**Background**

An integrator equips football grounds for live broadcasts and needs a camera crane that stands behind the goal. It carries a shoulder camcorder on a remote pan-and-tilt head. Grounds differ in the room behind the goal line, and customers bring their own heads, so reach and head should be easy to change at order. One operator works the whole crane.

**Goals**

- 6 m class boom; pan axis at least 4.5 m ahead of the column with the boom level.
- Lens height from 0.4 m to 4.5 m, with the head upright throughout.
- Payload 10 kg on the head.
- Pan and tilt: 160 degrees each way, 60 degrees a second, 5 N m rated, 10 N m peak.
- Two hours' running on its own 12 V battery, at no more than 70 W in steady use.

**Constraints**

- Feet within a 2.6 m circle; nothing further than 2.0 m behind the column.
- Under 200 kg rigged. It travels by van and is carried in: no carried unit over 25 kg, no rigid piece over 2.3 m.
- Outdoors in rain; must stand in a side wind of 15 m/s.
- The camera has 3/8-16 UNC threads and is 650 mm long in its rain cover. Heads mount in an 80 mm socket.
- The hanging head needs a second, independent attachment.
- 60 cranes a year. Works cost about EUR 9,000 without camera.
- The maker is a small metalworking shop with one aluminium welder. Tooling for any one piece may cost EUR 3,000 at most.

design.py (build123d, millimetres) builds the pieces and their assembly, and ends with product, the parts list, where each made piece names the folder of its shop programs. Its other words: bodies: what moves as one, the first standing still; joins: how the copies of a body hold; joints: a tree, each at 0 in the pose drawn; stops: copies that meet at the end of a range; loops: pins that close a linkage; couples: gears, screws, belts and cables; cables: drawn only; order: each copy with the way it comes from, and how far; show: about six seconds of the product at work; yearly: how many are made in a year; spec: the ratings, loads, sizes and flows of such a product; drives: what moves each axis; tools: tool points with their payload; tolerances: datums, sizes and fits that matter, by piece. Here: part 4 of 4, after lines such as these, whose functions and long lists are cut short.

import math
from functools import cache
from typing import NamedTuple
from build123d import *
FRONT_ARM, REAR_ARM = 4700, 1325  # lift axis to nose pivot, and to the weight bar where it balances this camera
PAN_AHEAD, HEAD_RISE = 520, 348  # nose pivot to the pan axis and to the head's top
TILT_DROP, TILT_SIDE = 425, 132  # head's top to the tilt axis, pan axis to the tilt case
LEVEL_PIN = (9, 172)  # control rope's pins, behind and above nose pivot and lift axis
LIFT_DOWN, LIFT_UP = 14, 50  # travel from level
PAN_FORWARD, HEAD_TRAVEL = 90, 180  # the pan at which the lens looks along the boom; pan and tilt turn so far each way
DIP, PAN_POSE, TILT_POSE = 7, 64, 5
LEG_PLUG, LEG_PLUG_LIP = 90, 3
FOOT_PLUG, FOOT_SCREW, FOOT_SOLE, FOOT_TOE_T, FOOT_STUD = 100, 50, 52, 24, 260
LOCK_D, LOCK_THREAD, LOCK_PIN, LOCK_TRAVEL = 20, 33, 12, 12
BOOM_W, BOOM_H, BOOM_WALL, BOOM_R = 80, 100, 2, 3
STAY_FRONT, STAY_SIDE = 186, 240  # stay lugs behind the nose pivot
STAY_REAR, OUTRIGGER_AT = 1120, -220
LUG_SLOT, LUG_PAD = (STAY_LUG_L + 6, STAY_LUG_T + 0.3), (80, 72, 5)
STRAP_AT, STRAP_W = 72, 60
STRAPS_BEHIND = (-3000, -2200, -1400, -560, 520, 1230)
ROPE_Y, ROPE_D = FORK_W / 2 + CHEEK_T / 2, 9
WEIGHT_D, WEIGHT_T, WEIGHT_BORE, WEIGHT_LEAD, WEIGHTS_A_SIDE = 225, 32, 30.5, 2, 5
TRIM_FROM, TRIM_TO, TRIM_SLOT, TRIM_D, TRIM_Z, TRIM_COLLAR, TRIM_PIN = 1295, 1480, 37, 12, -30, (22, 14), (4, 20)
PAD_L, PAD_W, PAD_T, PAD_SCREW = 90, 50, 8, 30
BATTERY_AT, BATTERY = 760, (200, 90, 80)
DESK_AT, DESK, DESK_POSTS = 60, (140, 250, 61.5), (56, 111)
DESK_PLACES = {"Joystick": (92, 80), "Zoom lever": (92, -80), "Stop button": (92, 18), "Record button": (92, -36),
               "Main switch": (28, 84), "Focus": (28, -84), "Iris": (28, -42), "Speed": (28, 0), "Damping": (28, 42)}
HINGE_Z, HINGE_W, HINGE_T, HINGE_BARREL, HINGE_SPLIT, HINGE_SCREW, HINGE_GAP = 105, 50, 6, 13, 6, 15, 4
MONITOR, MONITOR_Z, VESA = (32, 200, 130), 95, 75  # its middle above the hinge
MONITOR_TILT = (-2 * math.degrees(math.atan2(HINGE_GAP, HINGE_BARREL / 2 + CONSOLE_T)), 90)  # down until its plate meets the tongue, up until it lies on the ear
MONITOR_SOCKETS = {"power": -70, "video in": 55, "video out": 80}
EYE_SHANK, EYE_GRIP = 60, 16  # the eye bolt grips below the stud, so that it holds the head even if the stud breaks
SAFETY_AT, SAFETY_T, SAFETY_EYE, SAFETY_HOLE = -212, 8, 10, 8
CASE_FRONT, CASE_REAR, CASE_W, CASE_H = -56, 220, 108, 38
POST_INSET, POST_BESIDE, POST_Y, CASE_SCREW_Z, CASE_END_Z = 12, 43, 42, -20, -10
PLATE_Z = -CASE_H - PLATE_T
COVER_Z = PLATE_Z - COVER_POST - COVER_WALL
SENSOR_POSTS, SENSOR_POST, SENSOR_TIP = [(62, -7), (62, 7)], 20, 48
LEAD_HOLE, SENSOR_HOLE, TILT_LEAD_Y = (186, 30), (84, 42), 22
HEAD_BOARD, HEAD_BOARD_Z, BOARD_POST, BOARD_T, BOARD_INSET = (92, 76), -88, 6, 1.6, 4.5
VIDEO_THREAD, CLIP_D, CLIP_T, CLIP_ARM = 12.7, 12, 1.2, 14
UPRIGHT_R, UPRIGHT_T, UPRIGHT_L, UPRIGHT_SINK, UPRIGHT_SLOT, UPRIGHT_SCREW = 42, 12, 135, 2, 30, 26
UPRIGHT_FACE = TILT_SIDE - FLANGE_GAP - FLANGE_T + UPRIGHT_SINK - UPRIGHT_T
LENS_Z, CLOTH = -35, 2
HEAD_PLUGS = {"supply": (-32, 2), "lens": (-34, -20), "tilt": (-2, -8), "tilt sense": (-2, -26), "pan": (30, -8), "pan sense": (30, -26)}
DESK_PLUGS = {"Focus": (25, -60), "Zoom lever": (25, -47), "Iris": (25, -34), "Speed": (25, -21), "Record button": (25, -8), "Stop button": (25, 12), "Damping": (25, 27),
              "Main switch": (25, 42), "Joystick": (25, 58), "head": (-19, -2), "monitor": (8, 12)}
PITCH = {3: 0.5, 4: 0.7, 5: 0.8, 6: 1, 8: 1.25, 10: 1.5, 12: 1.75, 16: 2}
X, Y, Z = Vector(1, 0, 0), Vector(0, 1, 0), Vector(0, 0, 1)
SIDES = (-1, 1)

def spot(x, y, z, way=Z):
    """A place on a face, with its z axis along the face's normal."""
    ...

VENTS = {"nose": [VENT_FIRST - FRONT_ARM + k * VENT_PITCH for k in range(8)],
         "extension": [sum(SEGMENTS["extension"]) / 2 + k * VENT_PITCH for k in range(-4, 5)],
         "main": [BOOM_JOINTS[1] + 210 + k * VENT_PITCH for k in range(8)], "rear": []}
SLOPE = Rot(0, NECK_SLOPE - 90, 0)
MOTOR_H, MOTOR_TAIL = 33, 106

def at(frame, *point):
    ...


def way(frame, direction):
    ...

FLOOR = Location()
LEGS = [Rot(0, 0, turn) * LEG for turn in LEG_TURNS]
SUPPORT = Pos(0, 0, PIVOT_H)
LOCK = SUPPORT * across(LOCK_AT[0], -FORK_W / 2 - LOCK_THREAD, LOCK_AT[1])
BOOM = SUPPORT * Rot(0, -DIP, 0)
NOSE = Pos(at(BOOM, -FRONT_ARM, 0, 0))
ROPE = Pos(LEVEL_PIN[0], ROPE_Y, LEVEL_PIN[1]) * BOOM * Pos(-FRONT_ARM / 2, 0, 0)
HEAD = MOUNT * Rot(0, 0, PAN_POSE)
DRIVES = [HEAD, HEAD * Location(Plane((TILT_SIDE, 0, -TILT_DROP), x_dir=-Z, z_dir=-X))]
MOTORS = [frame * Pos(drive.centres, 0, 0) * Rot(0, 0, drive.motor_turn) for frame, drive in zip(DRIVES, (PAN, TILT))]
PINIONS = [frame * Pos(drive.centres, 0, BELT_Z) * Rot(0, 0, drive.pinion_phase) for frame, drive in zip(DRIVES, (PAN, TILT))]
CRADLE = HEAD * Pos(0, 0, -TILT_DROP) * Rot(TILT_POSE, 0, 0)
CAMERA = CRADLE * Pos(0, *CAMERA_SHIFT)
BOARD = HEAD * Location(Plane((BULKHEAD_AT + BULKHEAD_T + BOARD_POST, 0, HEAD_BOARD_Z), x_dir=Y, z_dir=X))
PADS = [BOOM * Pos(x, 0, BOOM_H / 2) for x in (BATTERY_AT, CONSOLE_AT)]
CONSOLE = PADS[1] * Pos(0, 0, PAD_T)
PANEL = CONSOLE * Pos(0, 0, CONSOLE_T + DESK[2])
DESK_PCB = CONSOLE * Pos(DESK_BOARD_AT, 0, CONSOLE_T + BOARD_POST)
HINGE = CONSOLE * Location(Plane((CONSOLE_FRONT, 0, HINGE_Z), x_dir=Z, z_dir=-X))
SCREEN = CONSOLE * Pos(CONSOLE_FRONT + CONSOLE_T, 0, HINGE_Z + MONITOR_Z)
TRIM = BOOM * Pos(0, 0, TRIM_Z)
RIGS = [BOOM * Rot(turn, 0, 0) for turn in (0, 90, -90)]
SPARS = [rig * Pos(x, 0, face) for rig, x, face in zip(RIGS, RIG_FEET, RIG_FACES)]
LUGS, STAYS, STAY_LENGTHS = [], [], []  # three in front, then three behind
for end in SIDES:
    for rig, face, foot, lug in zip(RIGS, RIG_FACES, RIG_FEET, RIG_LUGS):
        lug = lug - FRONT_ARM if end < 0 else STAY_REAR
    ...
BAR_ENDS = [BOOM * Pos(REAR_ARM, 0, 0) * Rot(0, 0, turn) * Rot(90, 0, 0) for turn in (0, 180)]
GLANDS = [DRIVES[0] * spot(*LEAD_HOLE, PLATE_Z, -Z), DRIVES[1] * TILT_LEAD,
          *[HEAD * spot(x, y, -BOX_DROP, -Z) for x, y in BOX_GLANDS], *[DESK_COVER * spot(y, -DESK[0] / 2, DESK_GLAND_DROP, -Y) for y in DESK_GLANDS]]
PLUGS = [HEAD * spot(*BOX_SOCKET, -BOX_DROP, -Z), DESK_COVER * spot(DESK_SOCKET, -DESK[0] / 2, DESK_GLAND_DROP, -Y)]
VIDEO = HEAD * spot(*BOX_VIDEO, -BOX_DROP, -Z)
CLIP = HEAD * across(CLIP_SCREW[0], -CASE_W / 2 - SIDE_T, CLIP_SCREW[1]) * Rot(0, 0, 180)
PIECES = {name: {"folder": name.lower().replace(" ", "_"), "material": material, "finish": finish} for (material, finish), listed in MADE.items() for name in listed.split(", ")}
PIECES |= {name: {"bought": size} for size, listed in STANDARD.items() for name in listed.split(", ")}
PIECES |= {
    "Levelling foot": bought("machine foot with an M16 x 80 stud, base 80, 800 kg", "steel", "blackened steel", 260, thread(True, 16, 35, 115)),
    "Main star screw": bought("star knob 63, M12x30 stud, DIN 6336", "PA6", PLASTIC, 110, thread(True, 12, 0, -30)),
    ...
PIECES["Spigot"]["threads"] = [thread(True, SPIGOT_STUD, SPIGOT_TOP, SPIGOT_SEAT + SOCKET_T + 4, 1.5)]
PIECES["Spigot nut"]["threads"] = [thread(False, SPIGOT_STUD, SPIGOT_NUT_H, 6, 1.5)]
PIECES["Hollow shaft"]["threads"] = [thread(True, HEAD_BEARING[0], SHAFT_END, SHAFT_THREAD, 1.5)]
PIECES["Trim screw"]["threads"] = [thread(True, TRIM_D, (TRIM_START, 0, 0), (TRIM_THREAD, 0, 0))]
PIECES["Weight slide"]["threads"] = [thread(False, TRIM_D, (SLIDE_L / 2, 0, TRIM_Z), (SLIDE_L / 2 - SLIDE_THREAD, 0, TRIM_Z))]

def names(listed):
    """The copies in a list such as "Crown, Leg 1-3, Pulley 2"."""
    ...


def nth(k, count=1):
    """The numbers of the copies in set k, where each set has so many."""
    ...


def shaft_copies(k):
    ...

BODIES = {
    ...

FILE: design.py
    "support": names("Slew hub, Slew bearing outer ring 1-2, Slew outer spacer, Brake collar, Collar screw 1-4, Slew jaw, Slew jaw screw, Slew brake lever, Bubble level 1, Fork cheek 1-2, "
                     "Cheek screw 1-12, Cheek dowel 1-4, Stop bar 1-2, Stop buffer 1-2, Lift axle, Axle pin, Axle collar 1-2, Lift bearing inner ring 1-2, Brake jaw, Friction washer 1-4, "
                     "Jaw screw, Lift brake lever, Lock body, Lock body nut, Clamp washer 3, Main star screw 2"),
    "lock pin": names("Lock pin"),
    "boom": names("Nose segment, Extension segment, Main segment, Rear segment, Joint sleeve 1-4, Segment screw 1-24, Lift block, Lift bearing outer ring 1-2, Axle spacer, Brake disc, Disc screw 1-4, "
                  "Block screw 1-4, Nose boss, Nose bush 1-2, Loom strap 1-7, Front lug, Side lug 1-2, Rear lug, Lug pad, Spar foot 1-3, Spar tube 1-3, Spar fin 1-3, Spar screw 1-6, Turnbuckle 1-6, "
                  "Top stay, Side stay 1-2, Rear top stay, Rear side stay 1-2, Stay pin 1-18, Tail block, Tail screw 1-4, Trim bush 1-2, Handle bar, Handle screw 1-2, Hand grip 1-2, "
                  "Mounting pad 1-2, Battery, Console, Pad screw 1-4, Fixed leaf, Hinge screw 1-2, Lock nut M5 1-2, Desk gasket, Desk standoff 1-4, Desk board, Desk cover, Desk end 1-2, "
                  "Desk screw 1-4, Joystick, Zoom lever, Stop button, Main switch, Record button, Control knob 1-4, Panel nut 1-9, Board standoff 5-8, Board screw 5-8, Gland 5-6, Gland nut 5-6, "
                  "Head socket 2, Socket nut 2, Head plug 2"),
    "weights": names("Weight slide, Weight bar, Bar plug 1-2, Weight disc 1-10, Weight retainer 1-4, Retainer screw 1-4"),
    "trim screw": names("Trim screw, Trim collar, Trim knob, Trim pin 1-2"),
    "monitor": names("Moving leaf, Hinge screw 3-4, Lock nut M5 3-4, Monitor plate, Monitor, Monitor screw 1-4"),
    "nose": names("Neck side 1-2, Outer web, Inner web, Socket plate, Safety lug, Snap hook, Snap hook gate, Lug block, Neck screw 1-4, Level lug, Lug screw 1-4, Lug star screw, Nose pin, Nose washer, "
                  "Lock nut M10 4, Bubble level 2, Spigot, Spigot screw 1-6, Spigot nut, Catch disc, Eye bolt, Spigot dowel") + shaft_copies(0),
    "control rope": names("Control rope, Rope clevis 1-2, Trim nut 1-2, Rope pin 1-2, Lock nut M6 1-2"),
    "head": names("Pan case, Tilt case, Head bearing outer ring 1-4, Outer spacer 1-2, Felt seal 1-2, Pan plate, Tilt plate, Plate screw 1-8, Drive motor 1-2, Motor screw 1-8, Pan belt, Tilt belt, "
                  "Sensor standoff 1-4, Home sensor 1-2, Sensor screw 1-4, Cover standoff 1-8, Pan gasket, Tilt gasket, Pan cover, Tilt cover, Cover screw 1-8, Breather 1-2, Grommet 1-2, Lead grommet, Gland 1-4, "
                  "Gland nut 1-4, Side plate 1-2, Side screw 1-19, Head keeper 1-2, Keeper screw 1-4, Cable clip, Clip screw, Bulkhead, Leg tie, Board standoff 1-4, Head board, Board screw 1-4, Box gasket, Box cover, Box screw 1-4, "
                  "Head socket 1, Socket nut 1, Head plug 1, Video socket, Video nut"),
    "pan pinion": names("Motor shaft 1, Pinion 1, Pinion screw 1"),
    "tilt pinion": names("Motor shaft 2, Pinion 2, Pinion screw 2"),
    "cradle": names("Cradle upright, Upright screw 1-6, Cradle platform, Platform screw 1-2, Camera plate, Plate star screw 1-2, Camera screw 1-2, Camera, Rain cover") + shaft_copies(1)}


def join(kind, *pairs):
    return [[first, second, kind] for one, others in pairs for first in names(one) for second in names(others)]


# All welds are TIG, with 5356 wire: fillets, but for the nose boss, whose bevels are filled and dressed flush, and the desk's ends, which are seal-welded.
# Screws that stay in when the crane is taken down get thread lock, for which no join is listed
JOINS = [
    *join("weld", ("Nose segment", "Nose boss, Front lug, Side lug 1"), ("Rear segment", "Mounting pad 1-2, Side lug 2, Lug pad"), ("Lug pad", "Rear lug"),
          *[(f"Spar tube {k}", f"Spar foot {k}, Spar fin {k}") for k in (1, 2, 3)], ("Desk cover", "Desk end 1-2"),
          ("Neck side 1-2", "Outer web, Inner web, Socket plate"), ("Outer web", "Safety lug")),
    *join("press", ("Crown", "Post dowel"), ("Slew hub", "Cheek dowel 1-4"), ("Spigot", "Spigot dowel"), ("Lift axle", "Axle pin"), ("Nose boss", "Nose bush 1-2"),
          ("Lift block", "Lift bearing outer ring 1-2"), *[(f"Lift bearing inner ring {k}", f"Axle collar {k}") for k in (1, 2)], *[(f"Stop bar {k}", f"Stop buffer {k}") for k in (1, 2)],
          ("Tail block", "Trim bush 1-2"), ("Trim screw", "Trim pin 1-2"), ("Handle bar", "Hand grip 1-2"), ("Weight bar", "Bar plug 1-2")),
    *join("glue", ("Slew hub", "Bubble level 1"), ("Socket plate", "Bubble level 2"), ("Pan case", "Felt seal 1"), ("Tilt case", "Felt seal 2"),
          ("Fork cheek 1", "Friction washer 1"), ("Brake jaw", "Friction washer 2"), ("Brake collar", "Friction washer 3"), ("Slew jaw", "Friction washer 4"),
          ("Console", "Desk gasket"), ("Pan plate", "Pan gasket"), ("Tilt plate", "Tilt gasket"), ("Pan case", "Box gasket")),
    *join("glue", *[(f"Leg {k}", f"Leg plug {k}") for k in (1, 2, 3)]),  # two-part structural epoxy, cured with a pin through the bolt holes
    *join("tie", ("Nose segment", "Loom strap 1"), ("Extension segment", "Loom strap 2-3"), ("Main segment", "Loom strap 4-5"), ("Rear segment", "Loom strap 6-7")),  # shut by their hooks and loops
    *join("snap", ("Pan plate", "Grommet 1"), ("Tilt plate", "Grommet 2"), ("Tilt cover", "Lead grommet")),
    *join("linked", ("Safety lug", "Snap hook"))]


def hinge(name, on, moves, frame, axis, **more):
    return {"name": name, "type": "hinge", "on": on, "moves": moves, "at": list(frame.position), "axis": list(way(frame, axis)), **more}


def slide(*joint, **more):
    return hinge(*joint, **more) | {"type": "slide"}


TRIM_RANGE, TRIM_LEAD = [TRIM_FROM - REAR_ARM, TRIM_TO - REAR_ARM], PITCH[TRIM_D] / 360
JOINTS = [
    hinge("slew", "tripod", "support", SUPPORT, Z, holds_by=names("Friction washer 4, Slew disc")),
    hinge("lift", "support", "boom", SUPPORT, Y, range=[DIP - LIFT_DOWN, DIP + LIFT_UP], holds_by=names("Friction washer 2, Brake disc")),
    # The lock pin rests drawn back, and drops into the disc for loading; with the rated camera off it bears 5 kN, or 45 MPa in shear.
    slide("lift lock", "support", "lock pin", LOCK, -Z, range=[0, LOCK_TRAVEL], after={"lift": DIP}, holds_by=names("Lock pin, Lock body")),
    hinge("trim knob", "boom", "trim screw", TRIM, X, range=[-end / TRIM_LEAD for end in TRIM_RANGE[::-1]]),
    slide("trim", "boom", "weights", BOOM * Pos(REAR_ARM, 0, 0), X, range=TRIM_RANGE),
    hinge("monitor tilt", "boom", "monitor", HINGE * Pos(0, 0, HINGE_BARREL / 2), -Y, range=list(MONITOR_TILT), holds_by=names("Moving leaf, Fixed leaf")),
    hinge("nose level", "boom", "nose", NOSE, Y),
    hinge("rope pin", "support", "control rope", SUPPORT * Pos(LEVEL_PIN[0], ROPE_Y, LEVEL_PIN[1]), Y),
    hinge("pan", "nose", "head", HEAD, Z, range=[PAN_FORWARD + side * HEAD_TRAVEL - PAN_POSE for side in SIDES]),
    hinge("tilt", "head", "cradle", CRADLE, X, range=[side * HEAD_TRAVEL - TILT_POSE for side in SIDES]),
    hinge("pan motor", "head", "pan pinion", PINIONS[0], Z),
    hinge("tilt motor", "head", "tilt pinion", PINIONS[1], Z)]


def run(body, frame, *points):
    """Points (x, y, z, heading) of a cable on one body."""
    return [[body, list(at(frame, *point[:3])), list(way(frame, point[3].normalized()))] for point in points]


def cable(d, *runs, finish="black rubber"):
    return {"d": d, "finish": finish, "through": [point for points in runs for point in points]}


def head_plug(name):
    return run("head", BOARD, (*HEAD_PLUGS[name], BOARD_T + 7, -Z))


def desk_plug(name):
    return run("boom", DESK_PCB, (*DESK_PLUGS[name], BOARD_T + 7, -Z))


def gland(body, k, heading):
    """Through a gland, in (-1) or out (1); each takes one round cable."""
    return run(body, GLANDS[k], *[(0, 0, z, heading * Z) for z in (-9, 23)[::heading]])


def loom(d, side):
    """From the loop's low point over the boom's tip, inside the nose segment from its first vent to its last, and on along the top under the straps, so that it comes off whole."""
    tip, first, last, top, y = -FRONT_ARM, VENTS["nose"][0], VENTS["nose"][-1], (BOOM_H + d) / 2, side * d / 2
    strap = lambda x: [(x + end * STRAP_W / 2, y, top, X) for end in SIDES]
    return [*run("nose", NOSE, (-362, 235 + y, -455, X), (-310, 225 + y, -398, X + 1.7 * Z - 0.4 * Y), (-253, 185 + y, -277, X - 0.8 * Y + 2.1 * Z), (-177, 115 + y, -115, X - Y + 2 * Z),
                 (-114, 55 + y, -15, X - Y + 1.3 * Z), (-64, 12 + y, 35, 2 * X - Y + 1.3 * Z)),
            *run("boom", BOOM, (tip - 10, y, top + 2, X), *strap(tip + STRAP_AT), (tip + STAY_FRONT, 4 * y, top, X), (first - 60, 3 * y, top + 1, X), (first + 4, 2 * y, 42, X - 0.6 * Z), (first + 110, y, 20, X),
                 (last - 110, y, 20, X), (last - 4, y, 42, X + 0.6 * Z), (last + 60, y, top + 1, X), *[point for x in STRAPS_BEHIND[:4] for point in strap(x)],
                 *[(x, 32 + y, top, X) for x in (-300, 200)], *strap(STRAPS_BEHIND[4]), *[(x, 32 + y, top, X) for x in (BATTERY_AT - 60, BATTERY_AT + BATTERY[0])],
                 *[(STAY_REAR + end * LUG_PAD[0] / 2, 14 + y, top + LUG_PAD[2], X) for end in SIDES], *strap(STRAPS_BEHIND[5]))]


def down_the_leg(d, side):
    """Behind the leg and through the clip at its foot, which takes the loop's pull."""
    y = side * (CLIP_D - d) / 2
    return [*run("head", HEAD, (240, -32 + y, -284, X - 0.3 * Y - 3 * Z), (258, -46 + y, -365, -Z - 0.2 * Y), (228 + y, -68, -470, -X - 1.6 * Z)),
            *run("head", CLIP, *[(-CLIP_ARM - y, along, CLIP_D / 2 + CLIP_T, Y) for along in (-12, 8)])]


def sensor_lead(k, side):
    """From the home sensor, under the belt and through the plate's grommet to the encoder's cap, where it joins the motor lead."""
    return [*run("head", DRIVES[k], (SENSOR_POSTS[0][0] + 6, 0, PLATE_Z - SENSOR_POST - 1, X), (SENSOR_HOLE[0], 20, -66, Y), (*SENSOR_HOLE, -42, Z), (SENSOR_HOLE[0] + 16 * side, 30, -28, side * X)),
            *run("head", MOTORS[k], (MOTOR_TAIL - 24, 24 * side, -27, X), (MOTOR_TAIL - 5, 13 * side, -26, -side * Y))]


def bnc_plug(body, frame):
    """On a socket whose end lies on z = 0."""
    return cable(14, run(body, frame, (0, 0, -6, Z), (0, 0, 24, Z)), finish="nickel")


def desk_lead(name):
    x, y = DESK_PLACES[name]
    inward = 1 if x < DESK_AT else -1
    return cable(3, run("boom", PANEL, (x + 9 * inward, y, -24, inward * X)), desk_plug(name))


MONITOR_PORTS = {name: SCREEN * spot(MONITOR[0] / 2, y, -MONITOR[2] / 2 - 8, -Z) for name, y in MONITOR_SOCKETS.items()}
CABLES = [
    # Head cable and video cable hang in one loop of a metre from the foot of the leg, under the camera; half a turn of pan each way asks for 0.8 to 1 m of it.
    cable(7, run("head", PLUGS[0], (0, 0, 49, Z)), down_the_leg(7, -1), run("nose", NOSE, (-391, 135, -290, 0.4 * Y - Z), (-401, 182, -378, 0.6 * Y - Z), (-391, 218, -435, 0.6 * X + 0.7 * Y - Z)), loom(7, 1),
          run("boom", CONSOLE, (-180, 32, 6, X + 0.2 * Y + 0.2 * Z)), run("boom", PLUGS[1], (0, 0, 49, -Z))),
    cable(5, run("head", VIDEO, (0, 0, 38, Z)), down_the_leg(5, 1), run("nose", NOSE, (-352, 128, -259, X + 0.3 * Y - 0.3 * Z), (-320, 152, -290, 0.7 * Y - Z), (-342, 195, -357, -0.4 * X + 0.6 * Y - Z),
          (-376, 222, -428, 0.3 * Y - Z - 0.3 * X)), loom(5, -1),
          run("boom", CONSOLE, (-200, 16, 12, X + 0.3 * Y + 0.3 * Z), (-110, 50, 56, X + 0.2 * Z)), run("monitor", MONITOR_PORTS["video in"], (0, 0, 24, -Z))),
    bnc_plug("head", VIDEO * Pos(0, 0, 14)), bnc_plug("monitor", MONITOR_PORTS["video in"]),
    cable(4, run("monitor", MONITOR_PORTS["power"], (0, 0, 0, Z), (0, 0, 16, Z)), run("boom", CONSOLE, (-95, -66, 82, -X - Z), (-84, -72, 52, X - Z)), gland("boom", 5, -1),
          run("boom", CONSOLE, (14, -70, 24, Y), (22, -8, 26, Y)), desk_plug("monitor")),
    cable(6, run("boom", PADS[0], (PAD_SCREW + BATTERY[0] - 49, 0, 36, X)), run("boom", BOOM, *[(STAY_REAR + end * LUG_PAD[0] / 2, -14, BOOM_H / 2 + LUG_PAD[2] + 3, X) for end in SIDES],
          *[(STRAPS_BEHIND[5] + end * STRAP_W / 2, -8, BOOM_H / 2 + 3, X) for end in SIDES]), run("boom", CONSOLE, (-140, -40, 14, X + 0.2 * Z)), gland("boom", 4, -1),
          run("boom", CONSOLE, (22, -20, 26, Y), (30, 46, 26, Y), (28, 84, 34, Z))),
    *[desk_lead(name) for name in DESK_PLACES],
    cable(4, run("boom", PLUGS[1], (0, 0, -18, -Z)), desk_plug("head")),
    cable(4, run("head", PLUGS[0], (0, 0, -18, -Z)), head_plug("supply")),
    # Each motor lead has two cores of 0.5 mm2 and five of 0.14; in the box its sheath ends, and the cores go to two plugs.
    cable(5, run("head", MOTORS[0], (MOTOR_TAIL - 14, 13, -17, Y)), gland("head", 0, 1), head_plug("pan")),
    cable(2.5, run("head", GLANDS[0], (0, 0, 23, Z)), head_plug("pan sense")),
    cable(5, run("head", MOTORS[1], (MOTOR_TAIL - 8, -13, -21, -Y)), run("head", DRIVES[1], (0, 40, CASE_SCREW_Z, -X)), gland("head", 1, 1),
          run("head", HEAD, (176, -22, -308, X + 0.6 * Z), (194, -26, -255, Z)), gland("head", 2, -1)),
    *[cable(2.5, run("head", GLANDS[2], (0, 0, -9, -Z)), run("head", HEAD, (182, -18, z, Y + 0.3 * Z)), head_plug(name)) for name, z in (("tilt", -100), ("tilt sense", -116))],
    cable(2, sensor_lead(0, 1)), cable(2, sensor_lead(1, -1)),
    # The camera lead, a 75 ohm core and three for the lens in one sheath, is torsion cable for 360 degrees a metre each way.
    # It is held only at the camera and at the box, and twists all along the hollow tilt shaft and its drip loop
    cable(6, run("cradle", CAMERA, (54, 50, -70, X), (72, 28, -70, -Y)), run("cradle", CRADLE, (96, 2, 0, X), (UPRIGHT_FACE + UPRIGHT_T, 0, 0, X)), run("head", DRIVES[1], (0, 0, COVER_Z - 2, -Z)),
          run("head", HEAD, (246, 4, -12 - TILT_DROP, X + 0.25 * Y - 0.6 * Z), (280, 18, -23 - TILT_DROP, X + 0.6 * Y), (312, 38, 17 - TILT_DROP, Z), (200, 38, -240, Z - 0.5 * X)), gland("head", 3, -1)),
    cable(3, run("cradle", CAMERA, (52, 112, LENS_Z - 8, X - Y), (61, 84, -56, -Y), (55, 50, -70, -X - Y))),
    cable(2.5, run("head", GLANDS[3], (0, 0, -9, -Z)), run("head", HEAD, (192, 0, -108, -Y)), head_plug("lens")),
    cable(3, run("head", GLANDS[3], (0, 0, -9, -Z)), run("head", HEAD, (188, 31, -108, X - 0.4 * Y)), run("head", VIDEO, (0, 0, -16, Z))),
    cable(4, run("nose", NOSE, (8 - PAN_AHEAD, 1, 463, X), (-448, 18, 464, X + 0.43 * Y), (-385, 35, 464, X), (-322, 18, 468, X - 0.43 * Y + 0.15 * Z),
                 (SAFETY_AT - 46, 0, 479, X)), finish="stainless steel"),  # the head's safety rope, which also keeps the eye bolt from turning
    cable(1.5, run("nose", NOSE, (211, -8, 102, Z), (229, -6, 181, X + 1.4 * Z), (275, -6, 199, X), (382, -8, 170, X - 0.5 * Z)), finish="stainless steel"),  # locking wire of the top turnbuckle
    cable(2.5, run("nose", NOSE, (-362, 244, -455, Z), (-362, 236, -449, -Y), (-362, 228, -455, -Z), (-362, 236, -461, Y), (-368, 246, -470, -Z))),  # tie at the loop's low point
    cable(2.5, run("head", HEAD, (CASE_FRONT, 48, -62, -X), (-72, 52, -76, -X - 2 * Z), (-82, 54, -102, -Z - 0.3 * X)))]  # loose end of a tie at the pan cover


def put(listed, frame=FLOOR, side=None, travel=None):
    """A step of the assembly: copies, or a group, and the side from which they come."""
    step = {"put": [listed] if listed[0] == "@" else names(listed)}
    return step if side is None else step | {"from": list(way(frame, side)), "travel": travel}


def put_round(listed, frame, *moves):
    """The same, with the moves from its place outward."""
    return put(listed) | {"path": [list(way(frame, move)) for move in moves]}


def in_place(listed, how):
    return {"put": names(listed), "in_place": how}


def group(name, steps, *arrival):
    return [{"group": name, "steps": steps}, put("@" + name, *arrival)]


def both_sides(piece, count, frame, travel):
    return [put(f"{piece} {nth(k, count)}", frame, side * Y, travel) for k, side in enumerate(SIDES)]


def foot_steps(k):
    n = k + 1
    return [put(f"Foot block {n}", FLOOR, Z, 10), put(f"Spreader screw {4 * n - 1}-{4 * n}", FLOOR, -Z, 15),
            *group(f"foot {n}", [put(f"Levelling foot {n}"), put(f"Foot nut {n}", FLOOR, Z, 90)], FLOOR, -Z, 70),
            *group(f"leg {n}", [put(f"Leg {n}"), put(f"Leg plug {n}", LEGS[k], Z, LEG_PLUG + 10)], LEGS[k], Z, FOOT_PLUG + 10),
            put(f"Foot screw {2 * n - 1}", LEGS[k], -Y, 20), put(f"Foot screw {2 * n}", LEGS[k], Y, 20)]


def spar_steps(k):
    spar, n = SPARS[k], k + 1
    return [*group(f"spar {n}", [put(f"Spar tube {n}"), put(f"Spar foot {n}", spar, -Z, 10), put(f"Spar fin {n}", spar, Z, 30)], spar, Z, 20), put(f"Spar screw {nth(k, 2)}", spar, Z, 30)]


def stay_steps(k, rope):
    line = STAYS[k]
    return [put(rope, line, -X, 40), put(f"Stay pin {3 * k + 3}", line, Z, 20), put(f"Turnbuckle {k + 1}", RIGS[k % 3], Z, 50), put(f"Stay pin {3 * k + 1}-{3 * k + 2}", line, Z, 20)]


def retainer_steps(first, travel):
    return [step for k, bar in enumerate(BAR_ENDS) for step in (put(f"Weight retainer {first + k}", bar, Z, travel), put(f"Retainer screw {first + k}", bar, Y, 20))]


def drive_steps(k):
    drive, n, axis = DRIVES[k], k + 1, ("Pan", "Tilt")[k]
    under = lambda listed, travel: put(listed, drive, -Z, travel)
    plate = [put(f"{axis} plate"), put(f"Drive motor {n}, Motor shaft {n}", drive, Z, 40), under(f"Motor screw {nth(k, 4)}", 15), under(f"Grommet {n}", 15), under(f"Sensor standoff {nth(k, 2)}", 10)]
    centre = [under("Lead grommet", 15)] if k else []
    cover = [put(f"{axis} cover"), put(f"Breather {n}", drive, -X, 10), put(f"Gland nut {n}", drive, X, 10), *centre]
    return [put(f"{axis} case"), under(f"Head bearing outer ring {2 * n - 1}, Head bearing inner ring {2 * n - 1}", 40), put(f"Felt seal {n}", drive, Z, 10), put(f"Hollow shaft {n}", drive, Z, 80),
            under(f"Inner spacer {n}, Outer spacer {n}", 65), under(f"Head bearing outer ring {2 * n}, Head bearing inner ring {2 * n}", 45),
            *group(f"motor plate {n}", plate, drive, -Z, 45), under(f"Plate screw {nth(k, 4)}", 15), put(f"Gland {n}", GLANDS[k], Z, 15),
            *[under(piece, 40) for piece in (f"Thrust collar {n}", f"Clutch disc {n}", f"Pulley bush {n}", f"Clutch lining {2 * n - 1}", f"Pulley {n}", f"Clutch lining {2 * n}",
                                             f"Pressure disc {n}", f"Disc spring {n}", f"Home vane {n}", f"Shaft nut {n}", f"Pinion {n}")],
            put(f"Pinion screw {n}", PINIONS[k], X, 10),
            in_place(f"{axis} belt", "threaded"),  # endless: it is laid on with the motor slid toward the axis, and then tensioned
            put_round(f"Home sensor {n}", drive, 6 * X, -40 * Z), under(f"Sensor screw {nth(k, 2)}", 10),
            under(f"Cover standoff {nth(k, 4)}", 15), under(f"{axis} gasket", 40), *group(f"belt cover {n}", cover, drive, -Z, 40), under(f"Cover screw {nth(k, 4)}", 15)]


SUPPORT_STEPS = [
    put("Slew hub"), put("Slew bearing outer ring 1, Slew bearing inner ring 1", FLOOR, -Z, 80), put("Slew inner spacer, Slew outer spacer", FLOOR, -Z, 70),
    put("Slew bearing outer ring 2, Slew bearing inner ring 2", FLOOR, -Z, 20), put("Brake collar", FLOOR, -Z, 10), put("Collar screw 1-4", FLOOR, -Z, 30), put("Friction washer 3", FLOOR, -Z, 10),
    *group("post", [put("Slew post"), put("Slew disc", FLOOR, Z, 100), put("Slew disc screw 1-4", FLOOR, Z, 25)], FLOOR, -Z, 100), put("Clamp washer 2", FLOOR, Z, 15), put("Post screw", FLOOR, Z, 40),
    *group("slew jaw", [put("Slew jaw"), put("Friction washer 4", FLOOR, Z, 10)], FLOOR, -Z, 15), put("Slew jaw screw, Slew brake lever", FLOOR, Z, 40), put("Bubble level 1", FLOOR, Z, 10),
    *both_sides("Cheek dowel", 2, FLOOR, 20), put("Fork cheek 1", FLOOR, -Y, 15), put("Friction washer 1", FLOOR, Y, 10), put("Stop bar 1-2", FLOOR, Y, 10), put("Cheek screw 1-6", FLOOR, -Y, 30),
    put("Stop buffer 1-2", FLOOR, Y, 90), put("Fork cheek 2", FLOOR, Y, 15), put("Cheek screw 7-12", FLOOR, Y, 30),
    *group("lock", [put("Lock body, Lock pin"), put("Lock body nut", LOCK, -Z, 25)], LOCK, Z, 15)]
MAIN_STEPS = [
    put("Main segment"), put("Joint sleeve 4", BOOM, X, 630),
    *group("lift block", [put("Lift block"), put("Lift bearing outer ring 1, Lift bearing inner ring 1", BOOM, -Y, 20), put("Axle spacer", BOOM, Y, 70),
                          put("Lift bearing outer ring 2, Lift bearing inner ring 2", BOOM, Y, 20)], BOOM, X, 360),
    put("Block screw 1-4", BOOM, Y, 20), put("Brake disc", BOOM, -Y, 10), put("Disc screw 1-4", BOOM, -Y, 25), *both_sides("Axle collar", 1, BOOM, 50)]
NOSE_STEPS = [put("Nose segment"), put("Nose boss", BOOM, -Y, 90), put("Front lug", BOOM, Z, 110), put("Side lug 1", BOOM, -Y, 120), *both_sides("Nose bush", 1, BOOM, 15)]
TRIM_STEPS = [put("Trim screw"), put("Trim collar", BOOM, X, 90), put("Trim pin 1", BOOM, -Y, 25), put("Weight slide", BOOM, -X, 80),
              *group("tail block", [put("Tail block"), put("Trim bush 1", BOOM, -X, 15), put("Trim bush 2", BOOM, X, 15)], BOOM, X, 80)]
REAR_STEPS = [put("Rear segment"), put("Mounting pad 1-2", BOOM, Z, 10), put("Side lug 2", BOOM, -Y, 120), put("Lug pad", BOOM, Z, 10), put("Rear lug", BOOM, Z, 10),
              *group("trim", TRIM_STEPS, BOOM, X, 420), *both_sides("Tail screw", 2, BOOM, 15), put("Handle bar", BOOM, -Y, 400), put("Handle screw 1-2", BOOM, X, 20),
              put("Trim knob", BOOM, X, 25), put("Trim pin 2", BOOM, -Y, 60), *both_sides("Hand grip", 1, BOOM, 130)]
NECK_STEPS = [put("Neck side 1"), put("Outer web, Inner web", NOSE, Y, 10), put("Neck side 2", NOSE, Y, 10), put("Socket plate", NOSE, -Z, 10), put("Safety lug", NOSE, Z, 10),
              put("Lug block", NOSE * SLOPE, -Z, 260), put("Neck screw 1-4", NOSE, -Y, 20), put("Level lug", NOSE, Y, 10), put("Lug screw 1-4", NOSE, Y, 30), put("Lug star screw", NOSE, -Y, 110),
              put("Bubble level 2", NOSE, Z, 10)]
ROPE_STEPS = [put("Control rope"), *[put(f"{piece} {k + 1}", ROPE, side * X, 45) for k, side in enumerate(SIDES) for piece in ("Trim nut", "Rope clevis")]]
BOX_STEPS = [put("Box cover"), put("Head socket 1, Video socket", HEAD, -Z, 25), put("Gland 3-4", HEAD, -Z, 15), put("Socket nut 1, Video nut, Gland nut 3-4", HEAD, Z, 20)]
HEAD_STEPS = [
    *group("pan drive", drive_steps(0)), put("Side plate 1", HEAD, -Y, 10), put("Side screw 1-2", HEAD, -Y, 20),
    *group("tilt drive", drive_steps(1), HEAD, Y, 10), put("Side screw 3-5, Cable clip", HEAD, -Y, 20), put("Clip screw", HEAD, -Y, 20),
    *group("bulkhead", [put("Bulkhead"), put("Board standoff 1-4", HEAD, X, 10), put("Head board", HEAD, X, 10), put("Board screw 1-4", HEAD, X, 10)], HEAD, Y, 120),
    put("Leg tie", HEAD, Y, 10), put("Side screw 6-9", HEAD, -Y, 20), put("Side plate 2", HEAD, Y, 10), put("Side screw 10-19", HEAD, Y, 20),
    put("Box gasket", HEAD, X, 10), *group("box cover", BOX_STEPS, HEAD, X - Z, 40), put("Box screw 1-2", HEAD, X, 10), put("Box screw 3-4", HEAD, -Z, 10),
    *group("cradle", [put("Cradle upright"), put("Cradle platform", CAMERA, -X, 10), put("Platform screw 1-2", CAMERA, X, 30)], CAMERA, -X, 200), put("Upright screw 1-6", CAMERA, -X, 20),
    put("Spigot", HEAD, Z, 15), put("Spigot screw 1-6", HEAD, Z, 60), put("Spigot dowel", HEAD, Z, 15),
    *both_sides("Head keeper", 1, HEAD, 45), *both_sides("Keeper screw", 2, HEAD, 20)]
DESK_STEPS = [put("Desk cover"), put("Desk end 1-2", PANEL, -Z, 65), put("Gland 5-6, Head socket 2", PANEL, -X, 25), put_round("Gland nut 5-6, Socket nut 2", PANEL, 20 * X, -40 * Z),
              put("Joystick, Zoom lever, Stop button, Main switch, Record button, Control knob 1-4", PANEL, Z, 40), put("Panel nut 1-9", PANEL, -Z, 35)]
MONITOR_STEPS = [put("Fixed leaf, Moving leaf", HINGE, Z, 10), put("Monitor plate", HINGE, -Z, 10), put("Hinge screw 1-4", HINGE, Z, 25), put("Lock nut M5 1-4", HINGE, -Z, 15),
                 put("Monitor", HINGE, -Z, 10), put("Monitor screw 1-4", HINGE, Z, 15)]
CAMERA_STEPS = [put("Camera"), put("Camera plate", CAMERA, -Z, 10), put("Camera screw 1-2", CAMERA, -Z, 25)]
# On site the lock pin is in and the nose lies on a trestle until the weights are on, and they come off first; neither is a step here
ORDER = [
    put("Spreader hub"), put("Spreader arm 1-3", FLOOR, -Z, 10), put("Spreader screw 1-2, Spreader screw 5-6, Spreader screw 9-10", FLOOR, -Z, 15), *[step for k in range(3) for step in foot_steps(k)],
    put("Crown", FLOOR, Z, 90), *[step for k, leg in enumerate(LEGS) for step in (put(f"Leg bolt {k + 1}", leg, Y, 110), put(f"Lock nut M10 {k + 1}", leg, -Y, 30))],
    put("Post dowel", FLOOR, Z, 20), *group("support", SUPPORT_STEPS, FLOOR, Z, 50), put("Clamp washer 1", FLOOR, -Z, 10), put("Main star screw 1", FLOOR, -Z, 35),
    *group("main segment", MAIN_STEPS, FLOOR, Z - X / 2, 300), *group("axle", [put("Lift axle"), put("Axle pin", FLOOR, Y, 20)], FLOOR, Y, 120),
    put("Clamp washer 3", FLOOR, -Y, 10), put("Main star screw 2", FLOOR, -Y, 35),
    *group("brake jaw", [put("Brake jaw"), put("Friction washer 2", FLOOR, -Y, 10)], FLOOR, Z, 100), put("Jaw screw, Lift brake lever", FLOOR, -Y, 35),
    put("Joint sleeve 3", BOOM, X, 110), *group("rear segment", REAR_STEPS, BOOM, X, 110), put("Joint sleeve 2", BOOM, -X, 110), put("Extension segment", BOOM, -X, 110),
    put("Joint sleeve 1", BOOM, -X, 110), *group("nose segment", NOSE_STEPS, BOOM, -X, 110), *both_sides("Segment screw", 12, BOOM, 15),
    *[step for k in range(3) for step in spar_steps(k)],
    *[step for k, rope in enumerate(("Top stay", "Side stay 1", "Side stay 2", "Rear top stay", "Rear side stay 1", "Rear side stay 2")) for step in stay_steps(k, rope)],
    *group("gooseneck", NECK_STEPS, BOOM, -X, 80), put("Nose pin", NOSE, -Y, 125), put("Nose washer", NOSE, Y, 20), put("Lock nut M10 4", NOSE, Y, 20),
    *group("control rope", ROPE_STEPS, ROPE, Z, 50), put("Rope pin 1-2", ROPE, Y, 40), put_round("Lock nut M6 1-2", ROPE, -15 * Y, 80 * X + 120 * Z),
    *group("head", HEAD_STEPS, FLOOR, -Z, 70), put("Spigot nut", FLOOR, Z, 45), put("Catch disc", FLOOR, Z, 20), put("Eye bolt", FLOOR, Z, EYE_SHANK + 10), put_round("Snap hook", NOSE, 12 * X, 40 * Z), put("Snap hook gate", NOSE, -Y, 60),
    put("Battery, Console", BOOM, Z, 10), put("Pad screw 1-4", BOOM, Z, 15), *MONITOR_STEPS, put("Desk gasket, Board standoff 5-8, Desk standoff 1-4", BOOM, Z, 10), put("Desk board", BOOM, Z, 10),
    put("Board screw 5-8", BOOM, Z, 10), *group("desk", DESK_STEPS, BOOM, Z, 70), put("Desk screw 1-4", BOOM, Z, 15),
    *[put(f"Head plug {k + 1}", plug, Z, 15) for k, plug in enumerate(PLUGS)], in_place("Loom strap 1-7", "wound"),
    *group("camera", CAMERA_STEPS, CAMERA, Y, 450), put("Plate star screw 1-2", CAMERA, -Z, 30), in_place("Rain cover", "tied"),
    put("Weight bar", BOOM, -Y, 420), *retainer_steps(1, 330), *[put(f"Bar plug {k + 1}", bar, Z, 15) for k, bar in enumerate(BAR_ENDS)],
    *[put(f"Weight disc {k + 1 + end * WEIGHTS_A_SIDE}", bar, Z, 320) for k in range(WEIGHTS_A_SIDE) for end, bar in enumerate(BAR_ENDS)], *retainer_steps(3, 160)]

product = {
    "name": "Goal camera crane",
    "yearly": 60,
    "pieces": PIECES,
    "bodies": BODIES,
    "joins": JOINS,
    "joints": JOINTS,

    "stops": [*[{"joint": "lift", "at": DIP + lift, "between": ["Main segment-1", buffer]} for lift, buffer in ((-LIFT_DOWN, "Stop buffer-1"), (LIFT_UP, "Stop buffer-2"))],
              *[{"joint": "trim", "at": end, "between": names("Weight retainer 1, Rear segment")} for end in TRIM_RANGE],
              *[{"joint": "monitor tilt", "at": end, "between": names("Monitor plate, Console")} for end in MONITOR_TILT],
              {"joint": "lift lock", "at": LOCK_TRAVEL, "between": names("Lock pin, Lock body")}],
    "loops": [{"between": ["control rope", "nose"], "at": list(at(NOSE, LEVEL_PIN[0], ROPE_Y, LEVEL_PIN[1])), "axis": [0, 1, 0]}],
    "couples": [*[{"follows": f"{axis} motor", "drive": axis, "between": names(f"Pinion {n}, Pulley {n}"), "belt": f"{axis.capitalize()} belt-1"} for axis, n in (("pan", 1), ("tilt", 2))],
                {"follows": "trim", "drive": "trim knob", "ratio": -TRIM_LEAD, "between": names("Weight slide, Trim screw")}],
    # 0.032 N m/A through 80:1 and 60:16, at 30% in all, is 2.9 N m/A: 5 N m at 1.75 A, and 10 N m at the bridges' limit of 3.5 A; 3000 rpm is 60 deg/s.
    # Two linings of 30 mm mean radius, at 790 N and a friction of 0.3, slip at 14 N m, and at 11.5 N m after 0.8 mm of wear. Slew and lift are moved by hand.
    "drives": [{"joint": axis, "by": names(f"Drive motor {n}, Motor shaft {n}"), "rated": 5, "peak": 10, "speed": 60} for axis, n in (("pan", 1), ("tilt", 2))],
    "tools": [{"on": "Camera plate-1", "at": list(CRADLE.position), "payload_kg": 10}],
    # Supply: the battery gives 12.8 V, 10 A through the main switch and the desk board's 10 A blade fuse; all loads at their peak take 8.1 A.
    #   12 V, 0.8 A, through a 1.5 A self-resetting fuse: monitor. 5 V, 60 mA, from the desk board's regulator: joystick, zoom lever and four knobs, each on an analogue input, and the record button.
    #   12 V, 3.6 A rated and 7.2 A at peak, through the stop button: the head cable (2 x 1 mm2 and an RS-485 pair, with a plug at each end) to the head board.
    #   Pan and tilt motors: one 6 A bridge each, limited to 3.5 A, behind a self-resetting fuse, by the motor leads, which also carry 5 V, the encoders' two channels and the home signal.
    #   5 V, 100 mA, from the head board's regulator: encoders and home sensors, on digital inputs. Lens: zoom, focus, iris and record as RS-232 commands, by the camera lead.
    #   The camera and its lens servos run on the camera's battery. Video goes through the tilt shaft to the head's socket and on to the monitor, whose output takes the broadcaster's line.
    #   The worms hold without power, so there are no brakes.
    "cables": CABLES,
    # The cheeks are screwed to the hub with the axle through both, and the dowel holes are reamed through cheek and hub at once; the cheek's are then eased to a push fit.
    "tolerances": {"together": [["Fork cheek", "Slew hub"]]},
    "order": ORDER,
    "show": [{"move": {"lift": 30, "tilt": -30, "monitor tilt": 45}, "seconds": 1.6}, {"move": {"slew": -35, "pan": 80, "lift": 45, "tilt": -42, "monitor tilt": 75}, "seconds": 1.8},
             {"move": {"slew": 10, "pan": -70, "lift": 12, "tilt": -10, "monitor tilt": 15}, "seconds": 2.5}, {"move": {"slew": 0, "pan": 0, "lift": 0, "tilt": 0, "monitor tilt": 0}, "seconds": 1.3}],
    "spec": {"grams": 172000, "volts": 12, "watts": 70, "use": "outdoor"}}
